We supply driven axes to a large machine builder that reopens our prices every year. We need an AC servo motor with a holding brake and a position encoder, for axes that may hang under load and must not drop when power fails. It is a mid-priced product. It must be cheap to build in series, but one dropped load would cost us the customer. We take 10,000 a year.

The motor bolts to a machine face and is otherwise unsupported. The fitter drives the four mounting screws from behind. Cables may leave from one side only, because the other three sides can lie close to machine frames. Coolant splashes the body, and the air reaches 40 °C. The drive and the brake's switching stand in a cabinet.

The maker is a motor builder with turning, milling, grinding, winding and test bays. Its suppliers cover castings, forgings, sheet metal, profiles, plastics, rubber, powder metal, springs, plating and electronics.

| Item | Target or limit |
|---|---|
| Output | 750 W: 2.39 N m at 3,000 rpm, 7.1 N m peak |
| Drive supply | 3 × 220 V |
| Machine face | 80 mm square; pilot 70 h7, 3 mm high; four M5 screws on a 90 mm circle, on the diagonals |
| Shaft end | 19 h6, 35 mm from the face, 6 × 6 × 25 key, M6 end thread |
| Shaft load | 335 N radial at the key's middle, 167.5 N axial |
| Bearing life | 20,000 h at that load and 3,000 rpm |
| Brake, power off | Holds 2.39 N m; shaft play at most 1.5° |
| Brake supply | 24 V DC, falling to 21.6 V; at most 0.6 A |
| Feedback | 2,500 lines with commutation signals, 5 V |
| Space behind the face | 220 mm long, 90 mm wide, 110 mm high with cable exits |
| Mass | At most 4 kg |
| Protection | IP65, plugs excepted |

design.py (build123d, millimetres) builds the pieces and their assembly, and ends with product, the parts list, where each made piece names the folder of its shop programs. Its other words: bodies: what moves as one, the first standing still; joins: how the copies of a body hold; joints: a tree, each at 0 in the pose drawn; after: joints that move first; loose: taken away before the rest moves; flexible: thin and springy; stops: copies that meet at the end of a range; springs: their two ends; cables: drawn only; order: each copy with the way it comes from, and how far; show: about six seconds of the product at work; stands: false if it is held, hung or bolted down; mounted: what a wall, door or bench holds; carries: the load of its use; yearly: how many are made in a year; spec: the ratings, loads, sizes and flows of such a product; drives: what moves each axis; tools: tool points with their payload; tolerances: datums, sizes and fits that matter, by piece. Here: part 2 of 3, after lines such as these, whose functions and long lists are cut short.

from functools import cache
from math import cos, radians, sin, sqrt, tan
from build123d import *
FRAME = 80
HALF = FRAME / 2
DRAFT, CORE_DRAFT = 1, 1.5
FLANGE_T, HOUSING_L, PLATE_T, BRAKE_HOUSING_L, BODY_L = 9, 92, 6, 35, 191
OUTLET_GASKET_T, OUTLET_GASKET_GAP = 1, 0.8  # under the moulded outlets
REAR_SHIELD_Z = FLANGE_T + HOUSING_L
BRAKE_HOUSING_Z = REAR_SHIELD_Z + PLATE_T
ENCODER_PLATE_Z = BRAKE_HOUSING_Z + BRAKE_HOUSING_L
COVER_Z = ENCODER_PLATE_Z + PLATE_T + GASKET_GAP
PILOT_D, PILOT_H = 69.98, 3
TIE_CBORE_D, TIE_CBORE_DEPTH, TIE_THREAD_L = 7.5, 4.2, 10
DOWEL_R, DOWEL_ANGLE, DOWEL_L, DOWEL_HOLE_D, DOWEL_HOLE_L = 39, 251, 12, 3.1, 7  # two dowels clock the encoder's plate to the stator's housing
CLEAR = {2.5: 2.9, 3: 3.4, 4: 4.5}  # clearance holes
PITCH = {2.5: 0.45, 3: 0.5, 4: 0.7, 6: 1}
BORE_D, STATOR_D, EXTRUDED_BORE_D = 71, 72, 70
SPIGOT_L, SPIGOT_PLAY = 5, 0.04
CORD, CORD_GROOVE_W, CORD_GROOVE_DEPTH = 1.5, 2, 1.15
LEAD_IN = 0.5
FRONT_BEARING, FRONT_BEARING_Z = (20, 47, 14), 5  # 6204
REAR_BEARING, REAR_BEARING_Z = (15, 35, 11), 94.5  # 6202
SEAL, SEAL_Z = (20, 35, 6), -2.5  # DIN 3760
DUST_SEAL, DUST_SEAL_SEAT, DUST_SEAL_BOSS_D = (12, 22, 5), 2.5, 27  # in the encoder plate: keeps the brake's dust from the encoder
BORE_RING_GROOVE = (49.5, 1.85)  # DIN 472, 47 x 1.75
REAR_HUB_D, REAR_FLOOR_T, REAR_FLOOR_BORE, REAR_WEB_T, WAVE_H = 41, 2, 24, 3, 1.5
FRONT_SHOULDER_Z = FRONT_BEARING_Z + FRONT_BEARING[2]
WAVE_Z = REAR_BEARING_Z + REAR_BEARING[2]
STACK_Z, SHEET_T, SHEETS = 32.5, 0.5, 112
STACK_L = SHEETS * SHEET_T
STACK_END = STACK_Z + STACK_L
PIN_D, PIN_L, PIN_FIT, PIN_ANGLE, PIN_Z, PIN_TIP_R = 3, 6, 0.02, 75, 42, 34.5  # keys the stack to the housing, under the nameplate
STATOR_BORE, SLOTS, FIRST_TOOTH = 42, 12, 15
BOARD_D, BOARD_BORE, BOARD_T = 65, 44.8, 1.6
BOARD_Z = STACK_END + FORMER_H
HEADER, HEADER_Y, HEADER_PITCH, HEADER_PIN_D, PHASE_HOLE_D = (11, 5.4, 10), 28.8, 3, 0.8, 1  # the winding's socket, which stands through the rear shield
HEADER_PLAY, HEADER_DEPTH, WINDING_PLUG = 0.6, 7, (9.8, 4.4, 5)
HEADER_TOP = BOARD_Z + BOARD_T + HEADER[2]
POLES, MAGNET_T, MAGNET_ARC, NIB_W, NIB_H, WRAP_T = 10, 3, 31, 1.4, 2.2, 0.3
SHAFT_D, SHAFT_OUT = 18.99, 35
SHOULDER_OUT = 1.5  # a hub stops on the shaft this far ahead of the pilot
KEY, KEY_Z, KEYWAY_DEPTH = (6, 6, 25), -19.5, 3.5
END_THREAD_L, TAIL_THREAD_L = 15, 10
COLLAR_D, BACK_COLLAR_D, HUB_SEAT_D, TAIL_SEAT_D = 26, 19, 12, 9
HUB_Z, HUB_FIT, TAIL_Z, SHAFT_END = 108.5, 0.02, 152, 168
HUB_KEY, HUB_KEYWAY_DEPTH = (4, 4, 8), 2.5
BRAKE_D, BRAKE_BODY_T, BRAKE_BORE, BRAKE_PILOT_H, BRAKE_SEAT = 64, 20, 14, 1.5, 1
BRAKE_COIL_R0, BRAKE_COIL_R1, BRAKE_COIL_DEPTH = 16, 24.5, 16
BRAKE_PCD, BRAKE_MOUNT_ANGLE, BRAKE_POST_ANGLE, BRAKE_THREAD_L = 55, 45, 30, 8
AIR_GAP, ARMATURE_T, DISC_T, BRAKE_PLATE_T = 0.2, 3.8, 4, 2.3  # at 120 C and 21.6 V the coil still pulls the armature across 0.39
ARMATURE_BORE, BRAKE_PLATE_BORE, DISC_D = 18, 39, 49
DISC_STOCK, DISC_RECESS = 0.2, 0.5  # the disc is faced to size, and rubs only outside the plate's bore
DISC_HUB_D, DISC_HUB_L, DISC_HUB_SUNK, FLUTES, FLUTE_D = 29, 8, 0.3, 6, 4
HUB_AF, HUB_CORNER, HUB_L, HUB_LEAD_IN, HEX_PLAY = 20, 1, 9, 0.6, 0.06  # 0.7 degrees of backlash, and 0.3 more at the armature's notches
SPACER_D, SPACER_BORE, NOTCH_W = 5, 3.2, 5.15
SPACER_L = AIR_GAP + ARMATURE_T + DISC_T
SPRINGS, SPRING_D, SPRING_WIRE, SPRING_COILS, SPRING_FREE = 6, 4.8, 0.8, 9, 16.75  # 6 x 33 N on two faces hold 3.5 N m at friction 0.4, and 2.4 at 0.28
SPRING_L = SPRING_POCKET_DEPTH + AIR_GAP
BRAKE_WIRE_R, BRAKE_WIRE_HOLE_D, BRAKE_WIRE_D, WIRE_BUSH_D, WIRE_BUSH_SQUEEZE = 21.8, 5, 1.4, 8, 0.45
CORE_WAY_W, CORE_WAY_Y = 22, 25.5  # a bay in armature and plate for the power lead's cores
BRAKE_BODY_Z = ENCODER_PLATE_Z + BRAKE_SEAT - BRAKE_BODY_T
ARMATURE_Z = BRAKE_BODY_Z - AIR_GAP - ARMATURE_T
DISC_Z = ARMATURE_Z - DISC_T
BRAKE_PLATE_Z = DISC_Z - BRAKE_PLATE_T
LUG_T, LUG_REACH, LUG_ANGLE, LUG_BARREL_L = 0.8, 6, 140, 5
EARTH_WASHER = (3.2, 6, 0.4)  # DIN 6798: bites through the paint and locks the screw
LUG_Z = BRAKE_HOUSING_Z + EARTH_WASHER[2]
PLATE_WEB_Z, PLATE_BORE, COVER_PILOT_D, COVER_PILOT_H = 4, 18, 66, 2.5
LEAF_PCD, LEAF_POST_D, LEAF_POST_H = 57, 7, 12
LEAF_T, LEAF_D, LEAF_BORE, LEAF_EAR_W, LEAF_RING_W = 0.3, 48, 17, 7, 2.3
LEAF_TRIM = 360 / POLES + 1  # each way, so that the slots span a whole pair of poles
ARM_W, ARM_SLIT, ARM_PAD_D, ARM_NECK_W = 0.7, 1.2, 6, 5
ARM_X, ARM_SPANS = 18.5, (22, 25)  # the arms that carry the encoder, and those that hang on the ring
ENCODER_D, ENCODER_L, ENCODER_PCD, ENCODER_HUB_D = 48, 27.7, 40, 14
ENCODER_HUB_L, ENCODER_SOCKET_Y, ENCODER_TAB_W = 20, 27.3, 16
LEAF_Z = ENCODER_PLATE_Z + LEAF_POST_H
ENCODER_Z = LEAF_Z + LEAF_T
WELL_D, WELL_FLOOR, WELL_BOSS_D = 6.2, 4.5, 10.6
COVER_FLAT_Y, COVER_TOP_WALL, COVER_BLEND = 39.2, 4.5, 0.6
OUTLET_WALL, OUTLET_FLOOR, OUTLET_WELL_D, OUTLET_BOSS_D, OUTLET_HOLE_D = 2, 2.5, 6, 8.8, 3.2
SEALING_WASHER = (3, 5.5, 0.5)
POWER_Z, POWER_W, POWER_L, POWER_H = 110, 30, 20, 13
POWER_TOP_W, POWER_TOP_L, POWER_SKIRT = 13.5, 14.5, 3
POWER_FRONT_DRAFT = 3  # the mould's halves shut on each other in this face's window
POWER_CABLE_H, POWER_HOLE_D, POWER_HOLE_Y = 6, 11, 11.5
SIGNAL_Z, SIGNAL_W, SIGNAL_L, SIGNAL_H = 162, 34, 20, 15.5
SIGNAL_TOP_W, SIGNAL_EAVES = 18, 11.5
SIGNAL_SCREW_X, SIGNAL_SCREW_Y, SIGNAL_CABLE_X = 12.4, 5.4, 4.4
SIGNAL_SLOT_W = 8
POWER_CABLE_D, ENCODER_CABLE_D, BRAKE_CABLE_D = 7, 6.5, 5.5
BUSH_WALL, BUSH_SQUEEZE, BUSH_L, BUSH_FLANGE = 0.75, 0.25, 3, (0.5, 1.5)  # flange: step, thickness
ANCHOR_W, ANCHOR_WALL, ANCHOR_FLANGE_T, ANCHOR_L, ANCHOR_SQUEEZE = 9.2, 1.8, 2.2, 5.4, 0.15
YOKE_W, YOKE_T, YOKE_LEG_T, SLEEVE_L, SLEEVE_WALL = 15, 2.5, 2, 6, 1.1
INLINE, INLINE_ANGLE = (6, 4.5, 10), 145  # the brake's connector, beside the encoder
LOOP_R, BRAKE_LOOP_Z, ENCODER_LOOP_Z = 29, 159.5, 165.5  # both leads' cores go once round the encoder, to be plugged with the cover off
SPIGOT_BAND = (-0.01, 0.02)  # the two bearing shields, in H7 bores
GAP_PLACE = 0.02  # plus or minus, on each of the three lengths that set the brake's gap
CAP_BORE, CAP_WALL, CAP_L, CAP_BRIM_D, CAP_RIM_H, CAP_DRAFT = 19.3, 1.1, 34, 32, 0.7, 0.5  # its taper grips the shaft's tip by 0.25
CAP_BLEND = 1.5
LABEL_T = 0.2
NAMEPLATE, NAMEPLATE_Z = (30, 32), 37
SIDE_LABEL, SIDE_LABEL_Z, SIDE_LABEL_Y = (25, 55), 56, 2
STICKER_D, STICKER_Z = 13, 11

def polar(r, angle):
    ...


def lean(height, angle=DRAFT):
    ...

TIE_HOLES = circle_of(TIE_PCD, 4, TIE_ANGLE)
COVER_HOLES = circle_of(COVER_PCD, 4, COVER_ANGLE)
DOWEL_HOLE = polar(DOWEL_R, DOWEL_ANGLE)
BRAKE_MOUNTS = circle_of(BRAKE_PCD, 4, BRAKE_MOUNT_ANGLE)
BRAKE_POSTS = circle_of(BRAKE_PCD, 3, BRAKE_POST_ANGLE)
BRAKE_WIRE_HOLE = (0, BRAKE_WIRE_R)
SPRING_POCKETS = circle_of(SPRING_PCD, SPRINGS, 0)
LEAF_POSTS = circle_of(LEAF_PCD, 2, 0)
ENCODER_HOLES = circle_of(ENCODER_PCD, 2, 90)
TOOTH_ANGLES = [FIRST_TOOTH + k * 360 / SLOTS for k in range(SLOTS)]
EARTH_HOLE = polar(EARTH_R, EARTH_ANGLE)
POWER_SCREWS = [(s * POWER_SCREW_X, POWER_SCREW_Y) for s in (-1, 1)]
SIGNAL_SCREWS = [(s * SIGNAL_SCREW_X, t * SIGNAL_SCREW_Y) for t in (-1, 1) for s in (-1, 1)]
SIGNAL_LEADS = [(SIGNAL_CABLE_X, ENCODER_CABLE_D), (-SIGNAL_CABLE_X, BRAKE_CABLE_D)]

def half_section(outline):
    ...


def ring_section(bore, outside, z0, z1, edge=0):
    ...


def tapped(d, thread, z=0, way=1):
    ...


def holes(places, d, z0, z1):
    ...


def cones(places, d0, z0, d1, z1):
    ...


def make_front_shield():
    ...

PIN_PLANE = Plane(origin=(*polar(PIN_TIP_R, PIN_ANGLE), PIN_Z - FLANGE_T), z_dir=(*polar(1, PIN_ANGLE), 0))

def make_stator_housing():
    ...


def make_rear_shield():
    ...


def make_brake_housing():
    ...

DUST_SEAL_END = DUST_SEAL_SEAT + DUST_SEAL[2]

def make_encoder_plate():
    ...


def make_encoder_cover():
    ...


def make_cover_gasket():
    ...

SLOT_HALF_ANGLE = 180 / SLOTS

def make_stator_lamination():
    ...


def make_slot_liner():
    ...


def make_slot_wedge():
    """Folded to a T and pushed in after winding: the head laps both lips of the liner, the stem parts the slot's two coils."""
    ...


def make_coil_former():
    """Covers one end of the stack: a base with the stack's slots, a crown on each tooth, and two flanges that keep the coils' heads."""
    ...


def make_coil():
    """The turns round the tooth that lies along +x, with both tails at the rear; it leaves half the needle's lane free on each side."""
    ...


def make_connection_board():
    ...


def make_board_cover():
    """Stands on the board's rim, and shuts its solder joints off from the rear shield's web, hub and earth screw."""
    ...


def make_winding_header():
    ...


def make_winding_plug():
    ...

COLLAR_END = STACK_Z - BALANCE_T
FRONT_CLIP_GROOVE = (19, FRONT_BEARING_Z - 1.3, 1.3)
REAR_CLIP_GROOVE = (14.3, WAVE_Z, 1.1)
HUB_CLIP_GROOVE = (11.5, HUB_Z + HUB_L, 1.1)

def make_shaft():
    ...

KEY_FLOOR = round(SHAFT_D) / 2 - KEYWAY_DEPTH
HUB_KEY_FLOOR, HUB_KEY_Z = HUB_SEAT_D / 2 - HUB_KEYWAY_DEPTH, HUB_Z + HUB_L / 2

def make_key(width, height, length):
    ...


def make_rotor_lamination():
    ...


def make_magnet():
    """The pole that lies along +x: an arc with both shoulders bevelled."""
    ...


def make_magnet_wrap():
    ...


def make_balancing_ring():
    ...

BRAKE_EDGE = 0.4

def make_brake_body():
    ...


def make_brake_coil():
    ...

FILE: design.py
def brake_blank(notched):
    """The outline of armature and plate; in the armature's notches the spacers guide it and take the torque."""
    with BuildSketch() as sketch:
        Circle(BRAKE_D / 2)
        with Locations((0, CORE_WAY_Y)):
            RectangleRounded(CORE_WAY_W, CORE_WAY_W, 2, align=(Align.CENTER, Align.MIN), mode=Mode.SUBTRACT)
        if notched:
            with PolarLocations(BRAKE_PCD / 2 + NOTCH_W / 2 - 0.3, 3, BRAKE_POST_ANGLE):
                SlotCenterToCenter(NOTCH_W, NOTCH_W, mode=Mode.SUBTRACT)
        fillet([v for v in sketch.vertices() if Vector(v).length > BRAKE_D / 2 - 0.01 and abs(v.Y) > 1], 1.5)
    return sketch.sketch


def make_armature():
    with BuildPart() as part:
        with BuildSketch():
            add(brake_blank(True))
            Circle(ARMATURE_BORE / 2, mode=Mode.SUBTRACT)
        extrude(amount=ARMATURE_T)
    return part.part


def make_brake_plate():
    with BuildPart() as part:
        with BuildSketch():
            add(brake_blank(False))
            Circle(BRAKE_PLATE_BORE / 2, mode=Mode.SUBTRACT)
            with Locations(*BRAKE_POSTS):
                Circle(CLEAR[3] / 2, mode=Mode.SUBTRACT)
        extrude(amount=BRAKE_PLATE_T)
    return part.part


def hexagon(across_flats, corner=0):
    with BuildSketch() as sketch:
        RegularPolygon(across_flats / 2, 6, major_radius=False, rotation=30)
        if corner:
            fillet(sketch.vertices(), corner)
    return sketch.sketch


DISC_HUB_Z = DISC_T - DISC_HUB_SUNK - DISC_HUB_L  # from the disc's front face


def disc_hub_outline():
    """Fluted, to key the lining that is moulded round it."""
    with BuildSketch() as sketch:
        Circle(DISC_HUB_D / 2)
        with PolarLocations(DISC_HUB_D / 2, FLUTES, 360 / FLUTES):
            Circle(FLUTE_D / 2, mode=Mode.SUBTRACT)
        fillet([v for v in sketch.vertices() if abs(Vector(v).length - DISC_HUB_D / 2) < 0.01], 0.5)
    return sketch.sketch


def disc_hub_blank(stock):
    with BuildPart() as part:
        extrude(disc_hub_outline(), DISC_HUB_L, dir=(0, 0, 1))
        extrude(hexagon(HUB_AF + HEX_PLAY - 2 * stock), DISC_HUB_L, mode=Mode.SUBTRACT)
        mouth = hexagon(HUB_AF + HEX_PLAY + 2 * HUB_LEAD_IN)
        loft([mouth, hexagon(HUB_AF + HEX_PLAY - 2 * stock).moved(Pos(0, 0, HUB_LEAD_IN + stock))], ruled=True, mode=Mode.SUBTRACT)
    return part.part


def make_disc_hub():
    return disc_hub_blank(0)


def friction_disc_moulding():
    front, back, bore = -DISC_STOCK, DISC_T + DISC_STOCK, BRAKE_PLATE_BORE / 2
    with BuildPart() as part:
        revolve(half_section([(0, DISC_RECESS), (bore - 0.5, DISC_RECESS), (bore + 0.2, front), (DISC_D / 2, front), (DISC_D / 2 - lean(back - front), back),
                              (bore + 0.2, back), (bore - 0.5, DISC_T - DISC_RECESS), (0, DISC_T - DISC_RECESS)]), Axis.Z)
        extrude(disc_hub_outline(), DISC_T, dir=(0, 0, 1), mode=Mode.SUBTRACT)
    return part.part


def make_friction_disc():
    with BuildPart() as part:
        add(friction_disc_moulding())
        add(holes([(0, 0)], BRAKE_D, 0, DISC_T), mode=Mode.INTERSECT)
    return part.part


def hub_bore(stock=0):
    """12 H7 with a DIN 6885 keyway."""
    with BuildSketch() as sketch:
        Circle(HUB_SEAT_D / 2 - stock)
        Rectangle(HUB_KEY[0] + 0.05, HUB_KEY_FLOOR + HUB_KEY[1] + 0.3, align=(Align.CENTER, Align.MAX))
    return sketch.sketch


def brake_hub_blank(stock):
    """Its rear edge leads the disc on, and the mouth of its bore leads it onto the shaft."""
    with BuildPart() as part:
        extrude(hexagon(HUB_AF + 2 * stock, HUB_CORNER + stock), HUB_L - HUB_LEAD_IN)
        loft([hexagon(HUB_AF - 2 * inset, HUB_CORNER - inset).moved(Pos(0, 0, z)) for inset, z in ((0.15, HUB_L - HUB_LEAD_IN), (HUB_LEAD_IN, HUB_L))], ruled=True)
        extrude(hub_bore(stock), HUB_L, mode=Mode.SUBTRACT)
        add(cones([(0, 0)], HUB_SEAT_D + 2 * BRAKE_EDGE, 0, HUB_SEAT_D - 2 * BRAKE_EDGE, 2 * BRAKE_EDGE), mode=Mode.SUBTRACT)
    return part.part


def make_brake_hub():
    return brake_hub_blank(0)


def make_brake_spacer():
    with BuildPart() as part:
        revolve(ring_section(SPACER_BORE, SPACER_D, 0, SPACER_L), Axis.Z)
    return part.part


def make_brake_spring():
    with BuildPart() as part:
        revolve(ring_section(SPRING_D - 2 * SPRING_WIRE, SPRING_D, 0, SPRING_L), Axis.Z)
    return part.part


def make_earth_lug():
    with BuildPart() as part:
        with BuildSketch():
            Circle(3)
            Rectangle(LUG_REACH, 2.4, align=(Align.MIN, Align.CENTER))
            Circle(1.6, mode=Mode.SUBTRACT)
        extrude(amount=LUG_T)
        add(holes([(LUG_REACH, 0)], 2.6, 0, LUG_BARREL_L))
        add(holes([(LUG_REACH, 0)], 1.7, LUG_T, LUG_BARREL_L), mode=Mode.SUBTRACT)
    return part.part


# ---------------------------------------------------------------- encoder

def make_encoder_spring():
    """Holds the encoder against turning only. Its pads hang on a middle plate by one pair of arms, and the plate on the ring by a second pair, square to the first.
    The ring's slots let the encoder be turned to the magnets."""
    ring, pad_y = (LEAF_PCD - LEAF_EAR_W) / 2, ENCODER_PCD / 2
    with BuildPart() as part:
        with BuildSketch():
            with BuildSketch(mode=Mode.PRIVATE) as plate:
                Rectangle(2 * ARM_X + ARM_W, ENCODER_PCD + ARM_W)
                Circle(LEAF_D / 2, mode=Mode.INTERSECT)
                Circle(LEAF_BORE / 2, mode=Mode.SUBTRACT)
                with PolarLocations(pad_y - (ARM_W + ARM_SLIT) / 2, 2, 90):
                    SlotOverall(ARM_SPANS[0], ARM_SLIT, rotation=90, mode=Mode.SUBTRACT)
                with PolarLocations(ARM_X - (ARM_W + ARM_SLIT) / 2, 2):
                    SlotOverall(ARM_SPANS[1], ARM_SLIT, rotation=90, mode=Mode.SUBTRACT)
                with Locations(*ENCODER_HOLES):
                    Circle(ARM_PAD_D / 2 + ARM_SLIT, mode=Mode.SUBTRACT)
                    Rectangle(ARM_SPANS[0], ARM_W)
                    Circle(ARM_PAD_D / 2)
                    Circle(CLEAR[2.5] / 2, mode=Mode.SUBTRACT)
            Circle(ring + LEAF_RING_W)
            ears = [Edge.make_circle(LEAF_PCD / 2, Plane.XY, a - LEAF_TRIM, a + LEAF_TRIM) for a in (0, 180)]
            for ear in ears:
                SlotArc(ear, LEAF_EAR_W - 0.2)
                SlotArc(ear, CLEAR[3], mode=Mode.SUBTRACT)
            Circle(ring, mode=Mode.SUBTRACT)
            with PolarLocations(ARM_X, 2):
                Rectangle(ring + 0.5 - ARM_X, ARM_NECK_W, align=(Align.MIN, Align.CENTER))
            add(plate.sketch)
        extrude(amount=LEAF_T)
    return part.part


def make_encoder_body():
    with BuildPart() as part:
        bore, r = ENCODER_HUB_D / 2 + 0.03, ENCODER_D / 2
        revolve(half_section([(bore, 1), (r, 1, 0.5), (r, ENCODER_L), (r - 1.5, ENCODER_L), (r - 1.5, 14), (bore, 14)]), Axis.Z)
        add(holes(ENCODER_HOLES, 6, 0, 1))
        with Locations(*ENCODER_HOLES):
            add(tapped(2.5, 7), mode=Mode.SUBTRACT)
        with Locations((0, -17, 14)):  # the light source
            Box(8, 6, 1.5, align=(Align.CENTER, Align.CENTER, Align.MIN))
    return part.part


def make_encoder_hub():
    """Hollow hub with the code disc; one screw draws it against the shaft's shoulder."""
    seat, r = SHAFT_END - TAIL_Z + 0.5, ENCODER_HUB_D / 2
    with BuildPart() as part:
        revolve(half_section([(TAIL_SEAT_D / 2, 0, 0.3), (r, 0), (r, seat + 0.1), (r + 3, seat + 0.1), (r + 3, ENCODER_HUB_L - 1.5), (21, ENCODER_HUB_L - 1.5), (21, ENCODER_HUB_L - 0.5),
                              (r, ENCODER_HUB_L - 0.5), (r, ENCODER_HUB_L), (CLEAR[4] / 2, ENCODER_HUB_L), (CLEAR[4] / 2, seat), (TAIL_SEAT_D / 2, seat)]), Axis.Z)
    return part.part


def make_encoder_board():
    with BuildPart() as part:
        with BuildSketch():
            Circle(ENCODER_D / 2)
            with Locations((0, ENCODER_SOCKET_Y - 4)):
                RectangleRounded(ENCODER_TAB_W, 14.4, 1.5)
            Circle(5, mode=Mode.SUBTRACT)
        extrude(amount=BOARD_T)
        with BuildSketch(Plane.XY.offset(BOARD_T)):  # comparator and two line drivers
            with PolarLocations(14, 3, 30):
                Rectangle(4, 10)
        extrude(amount=1.5)
        with BuildSketch():  # receiver, and the keyed socket
            with Locations((0, -17)):
                Rectangle(8, 6)
        extrude(amount=-9)
        with BuildSketch():
            with Locations((0, ENCODER_SOCKET_Y)):
                Rectangle(14, 6)
        extrude(amount=-5)
        extrude(plug_nose(0.1), -4, mode=Mode.SUBTRACT)
    return part.part


def make_encoder_cap():
    """The unit's dust cap; a sleeve runs down round the hub screw to the hub's end."""
    r, wall, roof, foot = ENCODER_D / 2, 0.8, BOARD_T + 2, TAIL_Z + ENCODER_HUB_L + 0.2 - ENCODER_Z - ENCODER_L
    with BuildPart() as part:
        revolve(half_section([(4.2, foot), (5, foot), (5, roof), (r, roof), (r, -3), (r + wall, -3), (r + wall, roof + wall, 0.5), (4.2, roof + wall)]), Axis.Z)
        with Locations((0, ENCODER_SOCKET_Y, BOARD_T)):
            Box(ENCODER_TAB_W, 12, 6, align=(Align.CENTER, Align.CENTER, Align.MAX), mode=Mode.SUBTRACT)
    return part.part


def plug_nose(play):
    with BuildSketch(Plane.XY.offset(-1)) as sketch:
        with Locations((0, ENCODER_SOCKET_Y)):
            Rectangle(12 + play, 4 + play)
            with Locations((2, 2)):
                Rectangle(2 + play, 1 + play)
    return sketch.sketch


def make_encoder_header_plug():
    with BuildPart() as part:
        extrude(plug_nose(0), -6)
    return part.part


# ---------------------------------------------------------------- outlets: z up from the face they stand on, y rearward

def hipped(levels, corner=1):
    """A block with flat sloping faces and rounded hips; each level: width, front, rear, height."""
    with BuildPart() as block:
        for width, y0, y1, z in levels:
            with BuildSketch(Plane.XY.offset(z)):
                with Locations((0, (y0 + y1) / 2)):
                    Rectangle(width, y1 - y0)
        loft(ruled=True)
        fillet([edge for edge in block.edges() if edge.bounding_box().size.Z > 0.5], corner)
    return block.part


def screw_wells(places, height):
    with BuildPart() as cutter:
        add(holes(places, OUTLET_HOLE_D, 0, OUTLET_FLOOR))
        add(cones(places, OUTLET_WELL_D, OUTLET_FLOOR, OUTLET_WELL_D + 2 * lean(height - OUTLET_FLOOR), height))
    return cutter.part


POWER_ROOF = POWER_H - OUTLET_WALL + 0.3


def power_hollow(y0, y1, y1_top, inset=0, corner=1):
    """Room under the outlet's sloping sides, from y0 to y1."""
    wide = POWER_W - 3 * OUTLET_WALL - 2 * inset
    return hipped([(wide, y0, y1, 0), (wide - 0.2, y0 + 0.05, y1 - 0.05, POWER_SKIRT), (POWER_TOP_W - 2 - 2 * inset, y0 + 0.15, y1_top - 0.15, POWER_ROOF - inset)], corner)


def anchor_neck(grow):
    """Round over the lead and flat on the gasket, so that it cannot turn."""
    r = ANCHOR_W / 2 + grow
    with BuildPart() as neck:
        with BuildSketch(Plane.XZ):
            with BuildLine():
                Polyline((-r, POWER_CABLE_H), (-r - 0.1, 0), (r + 0.1, 0), (r, POWER_CABLE_H))
                ThreePointArc((r, POWER_CABLE_H), (0, POWER_CABLE_H + r), (-r, POWER_CABLE_H))
            make_face()
        extrude(amount=ANCHOR_L + (0 if grow else 0.5), dir=(0, 1, 0))
    return neck.part


@cache
def power_outlet_room():
    """The room for the cores, and before it the pocket for the bush's flange."""
    with BuildPart() as room:
        add(power_hollow(ANCHOR_L, POWER_L - OUTLET_WALL, POWER_TOP_L - 1))
        add(cones(POWER_SCREWS, OUTLET_BOSS_D, 0, OUTLET_BOSS_D + 2 * lean(POWER_ROOF), POWER_ROOF), mode=Mode.SUBTRACT)
        add(power_hollow(ANCHOR_WALL, ANCHOR_WALL + ANCHOR_FLANGE_T, ANCHOR_WALL + ANCHOR_FLANGE_T, corner=0.5))
        add(anchor_neck(0))
    return room.part


def power_hood():
    return hipped([(POWER_W, 0, POWER_L, 0), (POWER_W - 2 * lean(POWER_SKIRT), lean(POWER_SKIRT, POWER_FRONT_DRAFT), POWER_L - lean(POWER_SKIRT), POWER_SKIRT),
                   (POWER_TOP_W, lean(POWER_H, POWER_FRONT_DRAFT), POWER_TOP_L, POWER_H)])


def make_power_outlet():
    with BuildPart() as part:
        add(power_hood())
        add(power_outlet_room(), mode=Mode.SUBTRACT)
        add(screw_wells(POWER_SCREWS, POWER_H), mode=Mode.SUBTRACT)
    return part.part


def make_power_bush():
    with BuildPart() as part:
        add(anchor_neck(ANCHOR_SQUEEZE))
        add(power_hollow(ANCHOR_WALL, ANCHOR_WALL + ANCHOR_FLANGE_T, ANCHOR_WALL + ANCHOR_FLANGE_T, 0.1, 0.5))
        with BuildSketch(Plane.XZ):
            with Locations((0, POWER_CABLE_H)):
                Circle(POWER_CABLE_D / 2)
        extrude(amount=-ANCHOR_L, mode=Mode.SUBTRACT)
    return part.part


def make_power_gasket():
    with BuildPart() as part:
        with BuildSketch():
            RectangleRounded(POWER_W, POWER_L, 1, align=(Align.CENTER, Align.MIN))
        extrude(amount=OUTLET_GASKET_T)
        add(holes([(0, POWER_HOLE_Y)], POWER_HOLE_D + 2 * BUSH_FLANGE[0] + 0.4, 0, OUTLET_GASKET_T), mode=Mode.SUBTRACT)
        add(holes(POWER_SCREWS, OUTLET_HOLE_D, 0, OUTLET_GASKET_T), mode=Mode.SUBTRACT)
    return part.part


@cache
def signal_outlet_room():
    wall, top, end = OUTLET_WALL, SIGNAL_H - BUSH_L, SIGNAL_L / 2 - OUTLET_WALL
    with BuildPart() as room:
        add(hipped([(SIGNAL_W - 2 * wall, -end, end, 0), (SIGNAL_W - 2 * wall - 0.4, 0.2 - end, end - 0.2, SIGNAL_EAVES - 1.5), (SIGNAL_TOP_W + 2, 0.25 - end, end - 0.25, top)]))
        add(cones(SIGNAL_SCREWS, OUTLET_BOSS_D, 0, OUTLET_BOSS_D + 2 * lean(top), top), mode=Mode.SUBTRACT)
    return room.part


def make_signal_outlet():
    end = SIGNAL_L / 2
    with BuildPart() as part:
        add(hipped([(SIGNAL_W, -end, end, 0), (SIGNAL_W - 2 * lean(SIGNAL_EAVES), lean(SIGNAL_EAVES) - end, end - lean(SIGNAL_EAVES), SIGNAL_EAVES),
                    (SIGNAL_TOP_W, lean(SIGNAL_H) - end, end - lean(SIGNAL_H), SIGNAL_H)]))
        add(signal_outlet_room(), mode=Mode.SUBTRACT)
        add(screw_wells(SIGNAL_SCREWS, SIGNAL_H), mode=Mode.SUBTRACT)
        for x, d in SIGNAL_LEADS:
            add(holes([(x, 0)], d + 2 * BUSH_WALL, SIGNAL_H - BUSH_L, SIGNAL_H), mode=Mode.SUBTRACT)
    return part.part


def make_signal_gasket():
    with BuildPart() as part:
        with BuildSketch():
            RectangleRounded(SIGNAL_W, SIGNAL_L, 1)
            SlotCenterToCenter(2 * SIGNAL_CABLE_X, SIGNAL_SLOT_W, mode=Mode.SUBTRACT)
            with Locations(*SIGNAL_SCREWS):
                Circle(OUTLET_HOLE_D / 2, mode=Mode.SUBTRACT)
        extrude(amount=OUTLET_GASKET_T)
    return part.part


def make_signal_bush():
    """One yoke on both leads: its plate lies under the outlet's roof, its legs stand on the gasket, and its necks are squeezed in the roof's holes."""
    roof = SIGNAL_H - BUSH_L
    with BuildPart() as part:
        with BuildSketch(Plane.XY.offset(roof)):
            RectangleRounded(YOKE_W, YOKE_W, 1)
        extrude(amount=-roof, taper=0.5)
        with BuildSketch():
            Rectangle(2 * YOKE_W, YOKE_W - 2 * YOKE_LEG_T)
        extrude(amount=roof - YOKE_T, taper=DRAFT, mode=Mode.SUBTRACT)
        for x, d in SIGNAL_LEADS:
            neck, sleeve = d / 2 + BUSH_WALL + ANCHOR_SQUEEZE, d / 2 + SLEEVE_WALL
            with BuildPart(mode=Mode.PRIVATE) as boot:
                revolve(half_section([(0, roof - SLEEVE_L), (sleeve - 0.1, roof - SLEEVE_L), (sleeve, roof), (neck, roof), (neck, SIGNAL_H, 0.3), (0, SIGNAL_H)]), Axis.Z)
            with Locations((x, 0)):
                add(boot.part)
            add(holes([(x, 0)], d, 0, SIGNAL_H), mode=Mode.SUBTRACT)
    return part.part


def make_grommet(hole, length, bore, squeeze, step):
    """Lines a hole that wires pass; bore: a sketch of their way through it."""
    r, rim, thick = hole / 2 + squeeze, hole / 2 + step, BUSH_FLANGE[1]
    with BuildPart() as part:
        revolve(half_section([(0, -thick), (rim, -thick), (rim, 0), (r, 0), (r, length, 0.3), (0, length)]), Axis.Z)
        extrude(bore, length, both=True, mode=Mode.SUBTRACT)
    return part.part


def make_housing_bush():
    with BuildSketch() as bore:
        Circle(POWER_HOLE_D / 2 - BUSH_WALL)
    return make_grommet(POWER_HOLE_D, HALF - BORE_D / 2 - 0.1, bore.sketch, BUSH_SQUEEZE, BUSH_FLANGE[0])


def make_wire_bush():
    with BuildSketch() as bore:
        SlotCenterToCenter(BRAKE_WIRE_D + 0.2, BRAKE_WIRE_D)
    return make_grommet(WIRE_BUSH_D, PLATE_WEB_Z - BRAKE_SEAT, bore.sketch, WIRE_BUSH_SQUEEZE, 1.2)


def inline_nose(play):
    width, depth, length = INLINE
    with BuildSketch(Plane.XY.offset(length - 1.5)) as sketch:
        Rectangle(width - 1.4 + play, depth - 2 + play)
        Rectangle(1.5 + play, (depth - 1 + play) / 2, align=(Align.CENTER, Align.MIN))  # its key
    return sketch.sketch


def make_inline_socket():
    width, depth, length = INLINE
    with BuildPart() as part:
        Box(width, depth, length - 1.5, align=(Align.CENTER, Align.CENTER, Align.MIN))
        extrude(inline_nose(-0.04), -length / 2, mode=Mode.SUBTRACT)
    return part.part


def make_inline_plug():
    width, depth, length = INLINE
    with BuildPart() as part:
        extrude(inline_nose(0), -length / 2)
        with Locations((0, 0, length)):
            Box(width, depth, 1.5, align=(Align.CENTER, Align.CENTER, Align.MAX))
    return part.part


# ---------------------------------------------------------------- plugs: z from the lead's end outward

CONTACT_PITCH, SHELL_WALL, NECK_L = 4.14, 2.4, 8  # Mini-Universal MATE-N-LOK
SHOULDER_L, SHELL_L, SHELL_GRIP, PLUG_OUT, SILO_L = 4, 11, 0.06, 4, 7
SHELL_LIP, SHELL_LIP_L = 0.5, 1.2
PLUG_SEAT = NECK_L + SHOULDER_L + 3
POWER_WAYS, ENCODER_WAYS, BRAKE_WAYS = (2, 2), (5, 3), (2, 1)


def plug_size(ways):
    return [n * CONTACT_PITCH + 1.5 for n in ways]


def make_plug(ways):
    width, height = plug_size(ways)
    face = NECK_L + SHOULDER_L + SHELL_L + PLUG_OUT
    with BuildPart() as part:
        with BuildSketch(Plane.XY.offset(PLUG_SEAT)):
            RectangleRounded(width, height, 0.5)
        extrude(amount=face - PLUG_SEAT)
        with BuildSketch(Plane.XY.offset(face)):
            with GridLocations(CONTACT_PITCH, CONTACT_PITCH, *ways):
                RectangleRounded(3.6, 3.6, 0.7)
                Circle(1.2, mode=Mode.SUBTRACT)
        extrude(amount=SILO_L)
        with BuildSketch(Plane.YZ):  # the latch
            with Locations((height / 2, face)):
                Polygon((0, -3), (2.4, -3), (2.4, 4), (1, 6), (0.4, 4), (1.3, 4), (1.3, -0.5), (0, -0.5), align=None)
        extrude(amount=1.7, both=True)
    return part.part


def make_back_shell(ways, cable, screws=()):
    width, height = [s + 2 * SHELL_WALL for s in plug_size(ways)]
    neck = cable / 2 + 2.6
    with BuildPart() as part:
        revolve(half_section([(0, 0), (neck - 0.6, 0, 0.5), (neck - 0.6, 3), (neck - 1.2, 3), (neck - 1.2, 4), (neck, 4, 0.4), (neck, NECK_L), (0, NECK_L)]), Axis.Z)
        with BuildSketch(Plane.XY.offset(NECK_L)):
            RectangleRounded(2 * neck + 0.6, min(2 * neck + 0.6, height), 4.5)
        with BuildSketch(Plane.XY.offset(NECK_L + SHOULDER_L)):
            RectangleRounded(width, height, 1)
        loft(ruled=True)
        with BuildSketch(Plane.XY.offset(NECK_L + SHOULDER_L)):
            RectangleRounded(width, height, 1)
        extrude(amount=SHELL_L)
        with BuildSketch(Plane.XY.offset(NECK_L + SHOULDER_L + SHELL_L)):  # the lip round its mouth
            RectangleRounded(width + 2 * SHELL_LIP, height + 2 * SHELL_LIP, 1)
        extrude(amount=-SHELL_LIP_L)
        with BuildSketch(Plane.XY.offset(PLUG_SEAT)):
            RectangleRounded(*[s - SHELL_GRIP for s in plug_size(ways)], 0.5)
        extrude(amount=SHELL_L, mode=Mode.SUBTRACT)
        add(holes([(0, 0)], cable, 0, PLUG_SEAT), mode=Mode.SUBTRACT)
        for x in screws:  # sunk heads of the screws that close the shell
            with BuildSketch(Plane.XZ.offset(-height / 2)):
                with Locations((x, PLUG_SEAT + 1)):
                    Circle(2)
                    Circle(1.5, mode=Mode.SUBTRACT)
            extrude(amount=1.5, mode=Mode.SUBTRACT)
    return part.part


# ---------------------------------------------------------------- cap and labels

def cap_section(wall, z):
    """Round the shaft, with a channel over the key; z from the brim forward."""
    taper = lean(z, CAP_DRAFT)
    with BuildSketch(Plane.XY.offset(z)) as sketch:
        Circle(CAP_BORE / 2 + wall - taper)
        Rectangle(KEY[0] + 0.7 + 2 * (wall - taper), KEY_FLOOR + KEY[1] + 0.5 + wall - taper, align=(Align.CENTER, Align.MAX))
    return sketch.sketch


def cap_room():
    """Its mouth is wider, for the shaft's shoulder."""
    mouth, deep = FRONT_BEARING[0] / 2 + 0.2, SHOULDER_OUT + 0.1
    with BuildPart() as room:
        loft([cap_section(0, 0), cap_section(0, SHAFT_OUT - PILOT_H)], ruled=True)
        revolve(half_section([(0, 0), (mouth, 0), (mouth - 0.1, deep), (CAP_BORE / 2 - 0.3, deep + 0.5), (0, deep + 0.5)]), Axis.Z)
    return room.part


def make_shaft_cap():
    end, root = CAP_L - CAP_RIM_H, CAP_BORE / 2 + CAP_WALL
    rim = root - lean(end, CAP_DRAFT)
    with BuildPart() as part:
        loft([cap_section(CAP_WALL, 0), cap_section(CAP_WALL, end)], ruled=True)
        with BuildSketch(Plane.XZ) as brim:  # the brim, and its blend into the tube
            Polygon((0, 0), (CAP_BRIM_D / 2, 0), (CAP_BRIM_D / 2, CAP_WALL), (root + 0.3, CAP_WALL), (root - 0.3, CAP_WALL + 2 * CAP_BLEND), (0, CAP_WALL + 2 * CAP_BLEND), align=None)
            fillet([v for v in brim.vertices() if abs(v.X - root - 0.3) < 0.01], CAP_BLEND)
        revolve(axis=Axis.Z)
        revolve(half_section([(rim - 1.1, end), (rim - 0.1, end), (rim - 0.2, CAP_L), (rim - 1, CAP_L)]), Axis.Z)
        add(cap_room(), mode=Mode.SUBTRACT)
    return part.part


LABEL_CORNER = 1


def make_label(size):
    with BuildPart() as part:
        with BuildSketch():
            RectangleRounded(*size, LABEL_CORNER)
        extrude(amount=LABEL_T)
    return part.part


def make_nameplate():
    return make_label(NAMEPLATE)


def make_side_label():
    return make_label(SIDE_LABEL)


def make_sticker():
    with BuildPart() as part:
        with BuildSketch():
            Circle(STICKER_D / 2)
        extrude(amount=LABEL_T)
    return part.part


# ---------------------------------------------------------------- standard parts

def make_screw(d, length, head, height, socket):
    """Its head stands on z = 0; socket: across the flats of its hexagon."""
    with BuildPart() as part:
        revolve(half_section([(0, -length), (d / 2, -length, 0.12 * d), (d / 2, 0), (head / 2, 0), (head / 2, height, 0.1 * d), (0, height)]), Axis.Z)
        with BuildSketch(Plane.XY.offset(height)):
            RegularPolygon(socket / 2, 6, major_radius=False)
        extrude(amount=-0.55 * height, mode=Mode.SUBTRACT)
    return part.part


def make_cap_screw(d, length):
    return make_screw(d, length, *{3: (5.5, 3, 2.5), 4: (7, 4, 3)}[d])


def make_pan_screw(d, length):
    head, height = {2.5: (5, 2.1), 3: (5.6, 2.4)}[d]
    with BuildPart() as part:
        revolve(half_section([(0, -length), (d / 2, -length, 0.12 * d), (d / 2, 0), (head / 2, 0), (head / 2, height), (0, height)]), Axis.Z)
        fillet(part.edges().group_by(Axis.Z)[-1], 0.55 * height)
        with BuildSketch(Plane.XY.offset(height)):
            Rectangle(d, 0.7)
            Rectangle(0.7, d)
        extrude(amount=-0.6 * height, mode=Mode.SUBTRACT)
    return part.part


def make_washer(bore, outside, thick):
    with BuildPart() as part:
        revolve(ring_section(bore, outside, 0, thick), Axis.Z)
    return part.part


def make_dowel(length):
    with BuildPart() as part:
        revolve(half_section([(0, 0), (PIN_D / 2, 0, 0.3), (PIN_D / 2, length, 0.3), (0, length)]), Axis.Z)
    return part.part


def make_bearing_ring(bearing, outer):
    """The outer ring carries the seals and the row of balls, which runs in the inner ring's track."""
    bore, outside, width = bearing
    race, ball = bore + 0.32 * (outside - bore), 0.3 * (outside - bore)
    with BuildPart() as part:
        if outer:
            revolve(ring_section(race + 0.5, outside, 0, width, 0.3), Axis.Z)
            for z in (0, width - 0.3):
                revolve(ring_section(race, outside - 0.25 * (outside - bore), z, z + 0.3), Axis.Z, mode=Mode.SUBTRACT)
        else:
            revolve(ring_section(bore, race, 0, width, 0.3), Axis.Z)
        with Locations((0, 0, width / 2)):
            Torus((bore + outside) / 4, ball / 2 + (0 if outer else 0.04), mode=Mode.ADD if outer else Mode.SUBTRACT)
    return part.part


def make_circlip(groove, thick, width, inside=False):
    way = -1 if inside else 1
    lug = min(1.3 * width, 4.6)
    with BuildPart() as part:
        with BuildSketch():
            with Locations((0, -way * width / 4)):
                Circle(groove / 2 + way * width * 0.75)
            with BuildSketch(mode=Mode.PRIVATE) as seat:
                Circle(groove / 2)
            if inside:
                add(seat.sketch)
                with Locations((0, width / 4)):
                    Circle(groove / 2 - width * 0.75, mode=Mode.SUBTRACT)
            eyes = [polar(groove / 2 + way * lug / 2, 90 + s * 180 * lug / groove / 2) for s in (-1, 1)]
            with Locations(*eyes):
                Circle(lug / 2 + 0.1)
                Circle(lug / 4, mode=Mode.SUBTRACT)
            add(seat.sketch, mode=Mode.INTERSECT if inside else Mode.SUBTRACT)
            Rectangle(lug / 2, groove, align=(Align.CENTER, Align.MIN), mode=Mode.SUBTRACT)
        extrude(amount=thick)
    return part.part

def make_wave_washer():
    outside, bore, thick = REAR_BEARING[1] - 0.6, REAR_BEARING[1] - 6, 0.4
    with BuildPart() as part:
        with BuildSketch(Plane.XZ):
            wave = [(k * outside / 16, (WAVE_H - thick) * (1 - cos(radians(k * 50))) / 2) for k in range(-9, 10)]
            with BuildLine():
                Spline(wave)
                Spline([(x, z + thick) for x, z in wave])
                for x, z in (wave[0], wave[-1]):
                    Line((x, z), (x, z + thick))
            make_face()
        extrude(amount=outside, both=True)
        revolve(ring_section(bore, outside, -1, WAVE_H + 1), Axis.Z, mode=Mode.INTERSECT)
    return part.part


def make_lip_seal(bore, outside, width):
    r, rim = bore / 2, outside / 2 + 0.04
    with BuildPart() as part:
        revolve(half_section([(r + 0.3, 0), (rim, 0, 0.3), (rim, width, 0.5), (rim - 1.8, width), (rim - 1.8, 1.6), (r + 2.6, 1.6),
                              (r + 2.6, width - 1), (r + 1, width - 1), (r - 0.2, width - 2.2), (r - 0.2, width - 2.8), (r + 1, 1.4)]), Axis.Z)
    return part.part


def make_o_ring(seat):
    """As it sits, stretched onto the floor of its groove."""
    with BuildPart() as part:
        Torus(seat / 2 - CORD_GROOVE_DEPTH + CORD / 2, CORD / 2)
    return part.part


# ---------------------------------------------------------------- placing

AXIS = Plane(origin=(0, 0, HALF), x_dir=(-1, 0, 0), z_dir=(0, 1, 0)).location
FLIP = Rot(0, 180, 0)
POWER_BASE = Pos(0, POWER_Z, FRAME + OUTLET_GASKET_GAP)
SIGNAL_BASE = Pos(0, SIGNAL_Z, HALF + COVER_FLAT_Y + OUTLET_GASKET_GAP)
OUTLET_SEATS = [base * Pos(*xy, OUTLET_FLOOR) for base, places in ((POWER_BASE, POWER_SCREWS), (SIGNAL_BASE, SIGNAL_SCREWS)) for xy in places]
INLINE_PLACE = AXIS * Rot(0, 0, INLINE_ANGLE) * Pos(LOOP_R, 0, BRAKE_LOOP_Z) * Rot(-90, 0, 0) * Pos(0, 0, -INLINE[2] / 2)
RIGHT_SIDE = Plane(origin=(HALF, 0, HALF), x_dir=(0, 0, -1), z_dir=(1, 0, 0)).location


def at(z, xy=(0, 0), turn=0):
    return AXIS * Pos(*xy, z) * Rot(0, 0, turn)


def spot(z, xy=(0, 0)):
    return list(at(z, xy).position)


# The three leads, from each outlet to its plug
POWER_AXIS_H = FRAME + OUTLET_GASKET_GAP + POWER_CABLE_H
SIGNAL_TOP = HALF + COVER_FLAT_Y + OUTLET_GASKET_GAP + SIGNAL_H
POWER_LEAD = [(0, POWER_Z, POWER_AXIS_H), (1, 94, 85), (-2, 79, 84), (-6, 63, 85), (-10, 48, 86), (-17, 34, 86), (-29, 24, 83), (-43, 23, 78)]
ENCODER_LEAD = [(SIGNAL_CABLE_X, SIGNAL_Z, SIGNAL_TOP), (9, 160, 116), (12, 158, 136), (15, 169, 153), (13, 189, 155), (12, 204, 142), (7, 203, 122), (1, 194, 105),
                (-15, 186, 95), (-27, 167, 94), (-25, 152, 100), (-9, 141, 107), (11, 139, 113), (29, 145, 117), (36, 164, 118), (26, 181, 116), (6, 183, 109), (-13, 185, 104)]
BRAKE_LEAD = [(-SIGNAL_CABLE_X, SIGNAL_Z, SIGNAL_TOP), (0, 166, 116), (5, 167, 137), (14, 180, 149), (18, 199, 141), (13, 207, 123), (2, 210, 105), (-13, 203, 92),
              (-27, 191, 86), (-28, 166, 86), (-20, 147, 87), (-3, 137, 90), (14, 144, 100), (23, 160, 111), (19, 175, 123), (7, 189, 129)]


def plug_place(lead, heading, roll):
    """At the lead's end, with the plug's width level, then rolled about its heading."""
    return Plane(origin=lead[-1], x_dir=Vector(0, 0, 1).cross(Vector(heading)), z_dir=heading).location * Rot(0, 0, roll)


POWER_PLUG = plug_place(POWER_LEAD, (-12, 3, -1.5), -28)
ENCODER_PLUG = plug_place(ENCODER_LEAD, (-12, 2, 0), -50)
BRAKE_PLUG = plug_place(BRAKE_LEAD, (-4, 4, 1), -60)

if __name__ == "__main__":
    stator_sheet, rotor_sheet, liner, former, coil, magnet = make_stator_lamination(), make_rotor_lamination(), make_slot_liner(), make_coil_former(), make_coil(), make_magnet()
    balancing_ring, spacer, spring, o_ring = make_balancing_ring(), make_brake_spacer(), make_brake_spring(), make_o_ring(BORE_D)
    wedge, dowel, sealing_washer = make_slot_wedge(), make_dowel(DOWEL_L), make_washer(*SEALING_WASHER)
    front_screw, tie_screw, cover_screw, brake_screw = make_cap_screw(4, 12), make_cap_screw(4, 50), make_cap_screw(3, 10), make_cap_screw(3, 16)
    mount_screw, outlet_screw, leaf_screw, encoder_screw = make_cap_screw(3, 10), make_pan_screw(3, 8), make_pan_screw(3, 6), make_pan_screw(2.5, 5)
    assembly = Compound(children=[
        at(0) * make_front_shield(),  # Front shield-1
        at(FLANGE_T) * make_stator_housing(),  # Stator housing-1
        at(REAR_SHIELD_Z) * make_rear_shield(),  # Rear shield-1
        at(BRAKE_HOUSING_Z) * make_brake_housing(),  # Brake housing-1
        at(ENCODER_PLATE_Z) * make_encoder_plate(),  # Encoder plate-1
        at(ENCODER_PLATE_Z + PLATE_T) * make_cover_gasket(),  # Cover gasket-1
        at(COVER_Z) * make_encoder_cover(),  # Encoder cover-1
        *[at(z) * o_ring for z in (FLANGE_T + SPIGOT_L / 2, BRAKE_HOUSING_Z + SPIGOT_L / 2, ENCODER_PLATE_Z - SPIGOT_L / 2)],  # Spigot O-ring
        at(REAR_SHIELD_Z - SPIGOT_L / 2) * make_o_ring(STATOR_D),  # Stator O-ring-1
        *[at(TIE_CBORE_DEPTH, xy) * FLIP * front_screw for xy in TIE_HOLES],  # Front screw
        *[at(z, DOWEL_HOLE) * dowel for z in (REAR_SHIELD_Z + (PLATE_T - DOWEL_L) / 2, ENCODER_PLATE_Z + PLATE_T - DOWEL_L)],  # Dowel
        *[at(ENCODER_PLATE_Z + PLATE_T - TIE_CBORE_DEPTH, xy) * tie_screw for xy in TIE_HOLES],  # Tie screw
        *[at(COVER_Z + WELL_FLOOR, xy) * cover_screw for xy in COVER_HOLES],  # Cover screw
        at(SEAL_Z) * make_lip_seal(*SEAL),  # Shaft seal-1
        at(ENCODER_PLATE_Z + DUST_SEAL_END) * FLIP * make_lip_seal(*DUST_SEAL),  # Dust seal-1
        at(FRONT_BEARING_Z) * make_bearing_ring(FRONT_BEARING, True),  # Front bearing outer-1
        at(FRONT_BEARING_Z) * make_bearing_ring(FRONT_BEARING, False),  # Front bearing inner-1
        at(FRONT_SHOULDER_Z) * make_circlip(BORE_RING_GROOVE[0], 1.75, 4.4, True),  # Bore circlip-1
        at(REAR_BEARING_Z) * make_bearing_ring(REAR_BEARING, True),  # Rear bearing outer-1
        at(REAR_BEARING_Z) * make_bearing_ring(REAR_BEARING, False),  # Rear bearing inner-1
        at(WAVE_Z) * make_wave_washer(),  # Wave washer-1
        *[at(STACK_Z + k * SHEET_T) * stator_sheet for k in range(SHEETS)],  # Stator lamination
        at(FLANGE_T) * PIN_PLANE.location * make_dowel(PIN_L),  # Stator pin-1
        *[at(STACK_Z, turn=a - SLOT_HALF_ANGLE) * liner for a in TOOTH_ANGLES],  # Slot liner
        *[at(STACK_Z, turn=a - SLOT_HALF_ANGLE) * wedge for a in TOOTH_ANGLES],  # Slot wedge
        at(STACK_Z) * FLIP * former,  # Coil former-1
        at(STACK_END) * former,  # Coil former-2
        *[at(STACK_Z + STACK_L / 2, turn=a) * coil for a in TOOTH_ANGLES],  # Coil
        at(BOARD_Z) * make_connection_board(),  # Connection board-1
        at(BOARD_Z + BOARD_T) * make_board_cover(),  # Board cover-1
        at(HEADER_TOP, (0, HEADER_Y)) * make_winding_header(),  # Winding header-1
        at(HEADER_TOP, (0, HEADER_Y)) * make_winding_plug(),  # Winding plug-1
        at(BRAKE_HOUSING_Z, EARTH_HOLE) * make_washer(*EARTH_WASHER),  # Earth washer-1
        at(LUG_Z, EARTH_HOLE, LUG_ANGLE) * make_earth_lug(),  # Earth lug-1
        at(LUG_Z + LUG_T, EARTH_HOLE) * make_pan_screw(3, 6),  # Earth screw-1
        at(0) * make_shaft(),  # Shaft-1
        at(KEY_Z, (0, -KEY_FLOOR)) * make_key(*KEY),  # Shaft key-1
        at(FRONT_BEARING_Z - 1.2) * make_circlip(FRONT_CLIP_GROOVE[0], 1.2, 2.6),  # Front circlip-1
        at(WAVE_Z) * make_circlip(REAR_CLIP_GROOVE[0], 1, 2.2),  # Rear circlip-1
        *[at(z) * balancing_ring for z in (COLLAR_END, STACK_END)],  # Balancing ring
        *[at(STACK_Z + k * SHEET_T) * rotor_sheet for k in range(SHEETS)],  # Rotor lamination
        *[at(STACK_Z, turn=k * 360 / POLES) * magnet for k in range(POLES)],  # Magnet
        at(STACK_Z) * make_magnet_wrap(),  # Magnet wrap-1
        at(HUB_KEY_Z, (0, -HUB_KEY_FLOOR)) * make_key(*HUB_KEY),  # Hub key-1
        at(HUB_Z) * make_brake_hub(),  # Brake hub-1
        at(HUB_Z + HUB_L) * make_circlip(HUB_CLIP_GROOVE[0], 1, 1.8),  # Hub circlip-1
        at(DISC_Z) * make_friction_disc(),  # Friction disc-1
        at(DISC_Z + DISC_HUB_Z) * make_disc_hub(),  # Disc hub-1
        at(BRAKE_BODY_Z) * make_brake_body(),  # Brake body-1
        at(BRAKE_BODY_Z) * make_brake_coil(),  # Brake coil-1
        at(ARMATURE_Z) * make_armature(),  # Armature-1
        at(BRAKE_PLATE_Z) * make_brake_plate(),  # Brake plate-1
        *[at(BRAKE_BODY_Z - AIR_GAP, xy) * spring for xy in SPRING_POCKETS],  # Brake spring
        *[at(DISC_Z, xy) * spacer for xy in BRAKE_POSTS],  # Brake spacer
        *[at(BRAKE_PLATE_Z, xy) * FLIP * brake_screw for xy in BRAKE_POSTS],  # Brake plate screw
        *[at(ENCODER_PLATE_Z + PLATE_WEB_Z, xy) * mount_screw for xy in BRAKE_MOUNTS],  # Brake mounting screw
        at(ENCODER_PLATE_Z + PLATE_WEB_Z, BRAKE_WIRE_HOLE) * FLIP * make_wire_bush(),  # Wire bush-1
        at(LEAF_Z) * make_encoder_spring(),  # Encoder spring-1
        at(ENCODER_Z) * make_encoder_body(),  # Encoder body-1
        at(TAIL_Z) * make_encoder_hub(),  # Encoder hub-1
        at(ENCODER_Z + ENCODER_L) * make_encoder_board(),  # Encoder board-1
        at(ENCODER_Z + ENCODER_L) * make_encoder_cap(),  # Encoder cap-1
        at(ENCODER_Z + ENCODER_L) * make_encoder_header_plug(),  # Header plug-1
        at(TAIL_Z + ENCODER_HUB_L) * make_cap_screw(4, 12),  # Hub screw-1
        *[at(ENCODER_Z, xy) * leaf_screw for xy in LEAF_POSTS],  # Spring screw
        *[at(LEAF_Z, xy) * FLIP * encoder_screw for xy in ENCODER_HOLES],  # Encoder screw
        POWER_BASE * Pos(0, 0, -OUTLET_GASKET_GAP) * make_power_gasket(),  # Power gasket-1
        POWER_BASE * Pos(0, POWER_HOLE_Y, -OUTLET_GASKET_GAP) * FLIP * make_housing_bush(),  # Housing bush-1
        POWER_BASE * make_power_outlet(),  # Power outlet-1
        POWER_BASE * make_power_bush(),  # Power bush-1
        SIGNAL_BASE * Pos(0, 0, -OUTLET_GASKET_GAP) * make_signal_gasket(),  # Signal gasket-1
        SIGNAL_BASE * make_signal_outlet(),  # Signal outlet-1
        SIGNAL_BASE * make_signal_bush(),  # Signal bush-1
        INLINE_PLACE * make_inline_socket(),  # Brake coil socket-1
        INLINE_PLACE * make_inline_plug(),  # Brake coil plug-1
        *[seat * sealing_washer for seat in OUTLET_SEATS],  # Sealing washer
        *[seat * Pos(0, 0, SEALING_WASHER[2]) * outlet_screw for seat in OUTLET_SEATS],  # Outlet screw
        POWER_PLUG * make_back_shell(POWER_WAYS, POWER_CABLE_D),  # Power back shell-1
        POWER_PLUG * make_plug(POWER_WAYS),  # Power plug-1
        ENCODER_PLUG * make_back_shell(ENCODER_WAYS, ENCODER_CABLE_D, (-6, 6)),  # Encoder back shell-1
        ENCODER_PLUG * make_plug(ENCODER_WAYS),  # Encoder plug-1
        BRAKE_PLUG * make_back_shell(BRAKE_WAYS, BRAKE_CABLE_D),  # Brake back shell-1
        BRAKE_PLUG * make_plug(BRAKE_WAYS),  # Brake plug-1
        at(-PILOT_H) * FLIP * make_shaft_cap(),  # Shaft cap-1
        Pos(0, NAMEPLATE_Z, FRAME) * make_nameplate(),  # Nameplate-1
        RIGHT_SIDE * Pos(-SIDE_LABEL_Y, SIDE_LABEL_Z) * make_side_label(),  # Side label-1
        RIGHT_SIDE * Pos(0, STICKER_Z) * make_sticker(),  # Sticker-1
    ])


def copies(name, count):
    return [f"{name}-{k + 1}" for k in range(count)]


def female(d, start, end):
    return {"male": False, "d": d, "pitch": PITCH[d], "from": list(start), "to": list(end)}


def along_z(d, places, z0, z1):
    return [female(d, (*xy, z0), (*xy, z1)) for xy in places]


def held(d, z, size):
    """A diameter on the piece's axis, and its band."""
    return {"at": [0, d / 2, z], "size": size if isinstance(size, str) else list(size)}


def held_spigot(bore, root, way):
    """Both lands, before and behind the O-ring."""
    return [held(bore - SPIGOT_PLAY, root + way * depth, SPIGOT_BAND) for depth in (LEAD_IN, SPIGOT_L - 2 * LEAD_IN)]


def gap_length(r, length):
    """One of the lengths that set the brake's gap, from face to face at that radius."""
    return {"datums": [[r, 0, 0]], "features": [{"at": [r, 0, length], "place": GAP_PLACE}]}


def wire(d, finish, points, first, last):
    """A cable on the frame; at each inner point it heads along the circle through its neighbours."""
    points, ways = [Vector(p) for p in points], [Vector(first)]
    for a, b, c in zip(points, points[1:], points[2:]):
        ways.append((b - a).normalized() * (c - b).length + (c - b).normalized() * (b - a).length)
    ways.append(Vector(last))
    return {"d": d, "finish": finish, "through": [["frame", list(p), list(w.normalized())] for p, w in zip(points, ways)]}


def into(plug):
    return (plug * Pos(0, 0, PLUG_SEAT)).position, plug.z_axis.direction


def put(*names, way=None, travel=None, **more):
    return {"put": list(names), **({"from": way, "travel": travel} if way else {}), **more}


FRONT, REAR, UP, DOWN, RIGHT = [0, -1, 0], [0, 1, 0], [0, 0, 1], [0, 0, -1], [1, 0, 0]
STATOR_SHEETS, ROTOR_SHEETS = copies("Stator lamination", SHEETS), copies("Rotor lamination", SHEETS)
COILS, LINERS, WEDGES, MAGNETS = copies("Coil", SLOTS), copies("Slot liner", SLOTS), copies("Slot wedge", SLOTS), copies("Magnet", POLES)
OUTLET_WASHERS, OUTLET_SCREWS = copies("Sealing washer", len(OUTLET_SEATS)), copies("Outlet screw", len(OUTLET_SEATS))
BLACK_CABLE, CORE_WIRE_D, BUNDLE_D = "#18181a rubber", 1.7, 4
SHEATH_END, SIGNAL_SHEATH_END = POWER_Z + ANCHOR_L, SIGNAL_TOP - BUSH_L - SLEEVE_L
WINDING_PLUG_END = HEADER_TOP + WINDING_PLUG[2]
LUG_BARREL = tuple(a + b for a, b in zip(EARTH_HOLE, polar(LUG_REACH, LUG_ANGLE)))
FRONT_BEARING_UNIT = "ball bearing 6204 2RS C3"  # both rings are pressed, and take up to 0.023 of its clearance
ENCODER_UNIT = "incremental optical encoder 48 mm, hollow shaft 9 mm, 2500 lines with U V W for 10 poles, 5 V 0.2 A line driver"
LAMINATION = {"material": "electrical steel M400-50A", "finish": "grey steel"}
DIE_CAST = {"material": "aluminium A380", "finish": "#1c1c1e paint"}
EXTRUDED = {"material": "aluminium 6063-T6", "finish": "#202022 paint"}
GASKET = {"material": "rubber NBR", "finish": "black rubber"}
OUTLET = {"material": "PA6-GF30 V0", "finish": "#18181a plastic"}
BUSH = {"material": "rubber NBR", "finish": "black rubber", "grams": 0.2}
ANCHOR = {"material": "TPU", "finish": "#18181a plastic"}
PAPER = {"material": "card", "finish": "#efe8d0 plastic", "flexible": True}
CIRCLIP = {"material": "spring steel", "finish": "blackened steel", "flexible": True}
SHELL = {"material": "PA6", "finish": "#18181a plastic"}
PLUG = {"material": "PA6 V0", "finish": "#f0eee2 plastic"}


def power_core(finish, start, across, end):
    """From the power lead's sheath in a half turn down through the brake housing, and forward to the winding's plug or the earth lug."""
    (x0, y0), (x1, y1, z1) = start, end
    turn = [(SHEATH_END, POWER_AXIS_H - HALF + y0, x0), (120.1 + 0.1 * y0, 45.2 + 0.9 * y0, 0.4 * x0 + 0.6 * across), (122.5 + 0.1 * y0, 40.4, across),
            (122.3 - 0.1 * y0, 36.9, across), (119.9, 31.2, (across + x1) / 2), (z1, y1, x1)]
    return wire(CORE_WIRE_D, finish, [spot(z, (x, y)) for z, y, x in turn], REAR, FRONT)


def round_the_encoder(r, z, first, last):
    count = round(abs(last - first) / 30)
    return [spot(z, polar(r, first + k * (last - first) / count)) for k in range(count + 1)]


def encoder_cores():
    """From the encoder lead's sheath through the cover's slot, once round the encoder and back into its plug."""
    x = -SIGNAL_CABLE_X
    return wire(BUNDLE_D, "grey plastic", [(SIGNAL_CABLE_X, SIGNAL_Z, SIGNAL_SHEATH_END), spot(SIGNAL_Z, (x - 0.2, 39)), spot(SIGNAL_Z + 0.8, (x - 2.4, 32.6)), spot(SIGNAL_Z + 2.2, (x - 7.5, 26.6)),
                                           *round_the_encoder(LOOP_R, ENCODER_LOOP_Z, 135, 375), spot(161.4, polar(LOOP_R, 45)), spot(161.3, (10.7, 24.7)), spot(164.2, (5.1, 26.2)),
                                           spot(ENCODER_Z + ENCODER_L - 7, (0, ENCODER_SOCKET_Y))], DOWN, REAR)


def brake_wires(side):
    """From the brake lead's sheath once round the encoder to its plug, and from the socket through the encoder plate's grommet to the coil."""
    x, r, z, heading = SIGNAL_CABLE_X + side, LOOP_R + side, BRAKE_LOOP_Z, INLINE_PLACE.z_axis.direction
    socket, plug = [(INLINE_PLACE * Pos(side, 0, end)).position for end in (0, INLINE[2])]
    web = ENCODER_PLATE_Z + PLATE_WEB_Z
    return [wire(BRAKE_WIRE_D, "yellow plastic", [(-x, SIGNAL_Z, SIGNAL_SHEATH_END), spot(SIGNAL_Z - 0.8, (x, 38)), spot(z, (x + 1.6, 31.2 + side / 2)), spot(z - 1.5, polar(r, 68)),
                                                  *round_the_encoder(r, z - 1.2, 45, INLINE_ANGLE - 320), plug], DOWN, -heading),
            wire(BRAKE_WIRE_D, "yellow plastic", [socket, spot(web + 9.4 + 0.6 * side, (-15.1 - 0.2 * side, 27.3 + side)), spot(web + 7.1, (-8.8 + 0.4 * side, 27 + 1.2 * side)),
                                                  spot(web + 6.3, (-3.2 - 1.2 * side, 24.4 + 1.4 * side)), spot(web + 2.7 - 0.6 * side, (-0.3 - 0.9 * side, 22)),
                                                  *[spot(depth, (-side, BRAKE_WIRE_R)) for depth in (web + 0.5, web - 0.5, BRAKE_BODY_Z + BRAKE_COIL_DEPTH)]], -heading, FRONT)]


product = {
    "name": "AC servo motor 750 W, 80 mm frame, with holding brake",
    "yearly": 10000,
    "pieces": {
        "Front shield": {"folder": "front_shield", "material": "aluminium A380", "finish": "aluminium", "inside": "#141416 paint"},  # black on all cast faces, bright where turned
        "Stator housing": {"folder": "stator_housing", **EXTRUDED,
                           "threads": along_z(4, TIE_HOLES, 0, TIE_THREAD_L) + along_z(4, TIE_HOLES, HOUSING_L, HOUSING_L - TIE_THREAD_L)},
        "Rear shield": {"folder": "rear_shield", **DIE_CAST},
        "Brake housing": {"folder": "brake_housing", **EXTRUDED},
        "Encoder plate": {"folder": "encoder_plate", **DIE_CAST},
        "Encoder cover": {"folder": "encoder_cover", **DIE_CAST},
        "Cover gasket": {"folder": "cover_gasket", **GASKET},
        "Stator lamination": {"folder": "stator_lamination", **LAMINATION},
        "Coil former": {"folder": "coil_former", "material": "PBT-GF30 V0", "finish": "#e6dfc8 plastic"},
        "Connection board": {"folder": "connection_board", "material": "FR4", "finish": "green plastic"},
        "Board cover": {"folder": "board_cover", "material": "PBT-GF30 V0", "finish": "#e6dfc8 plastic"},
        "Shaft": {"folder": "shaft", "material": "steel C45", "finish": "steel",
                  "threads": along_z(6, [(0, 0)], -SHAFT_OUT, END_THREAD_L - SHAFT_OUT) + along_z(4, [(0, 0)], SHAFT_END, SHAFT_END - TAIL_THREAD_L)},
        "Rotor lamination": {"folder": "rotor_lamination", **LAMINATION},
        "Balancing ring": {"folder": "balancing_ring", "material": "aluminium 6061-T6", "finish": "aluminium"},
        "Brake hub": {"folder": "brake_hub", "material": "sintered steel", "finish": "blackened steel"},
        "Disc hub": {"folder": "disc_hub", "material": "sintered steel", "finish": "grey steel"},
        "Friction disc": {"folder": "friction_disc", "material": "bakelite", "finish": "#5a4632 plastic"},  # a resin-bonded brake lining with a static friction of 0.4 or more
        "Brake body": {"folder": "brake_body", "material": "mild steel S235", "finish": "zinc steel"},
        "Armature": {"folder": "armature", "material": "mild steel S235", "finish": "zinc steel"},
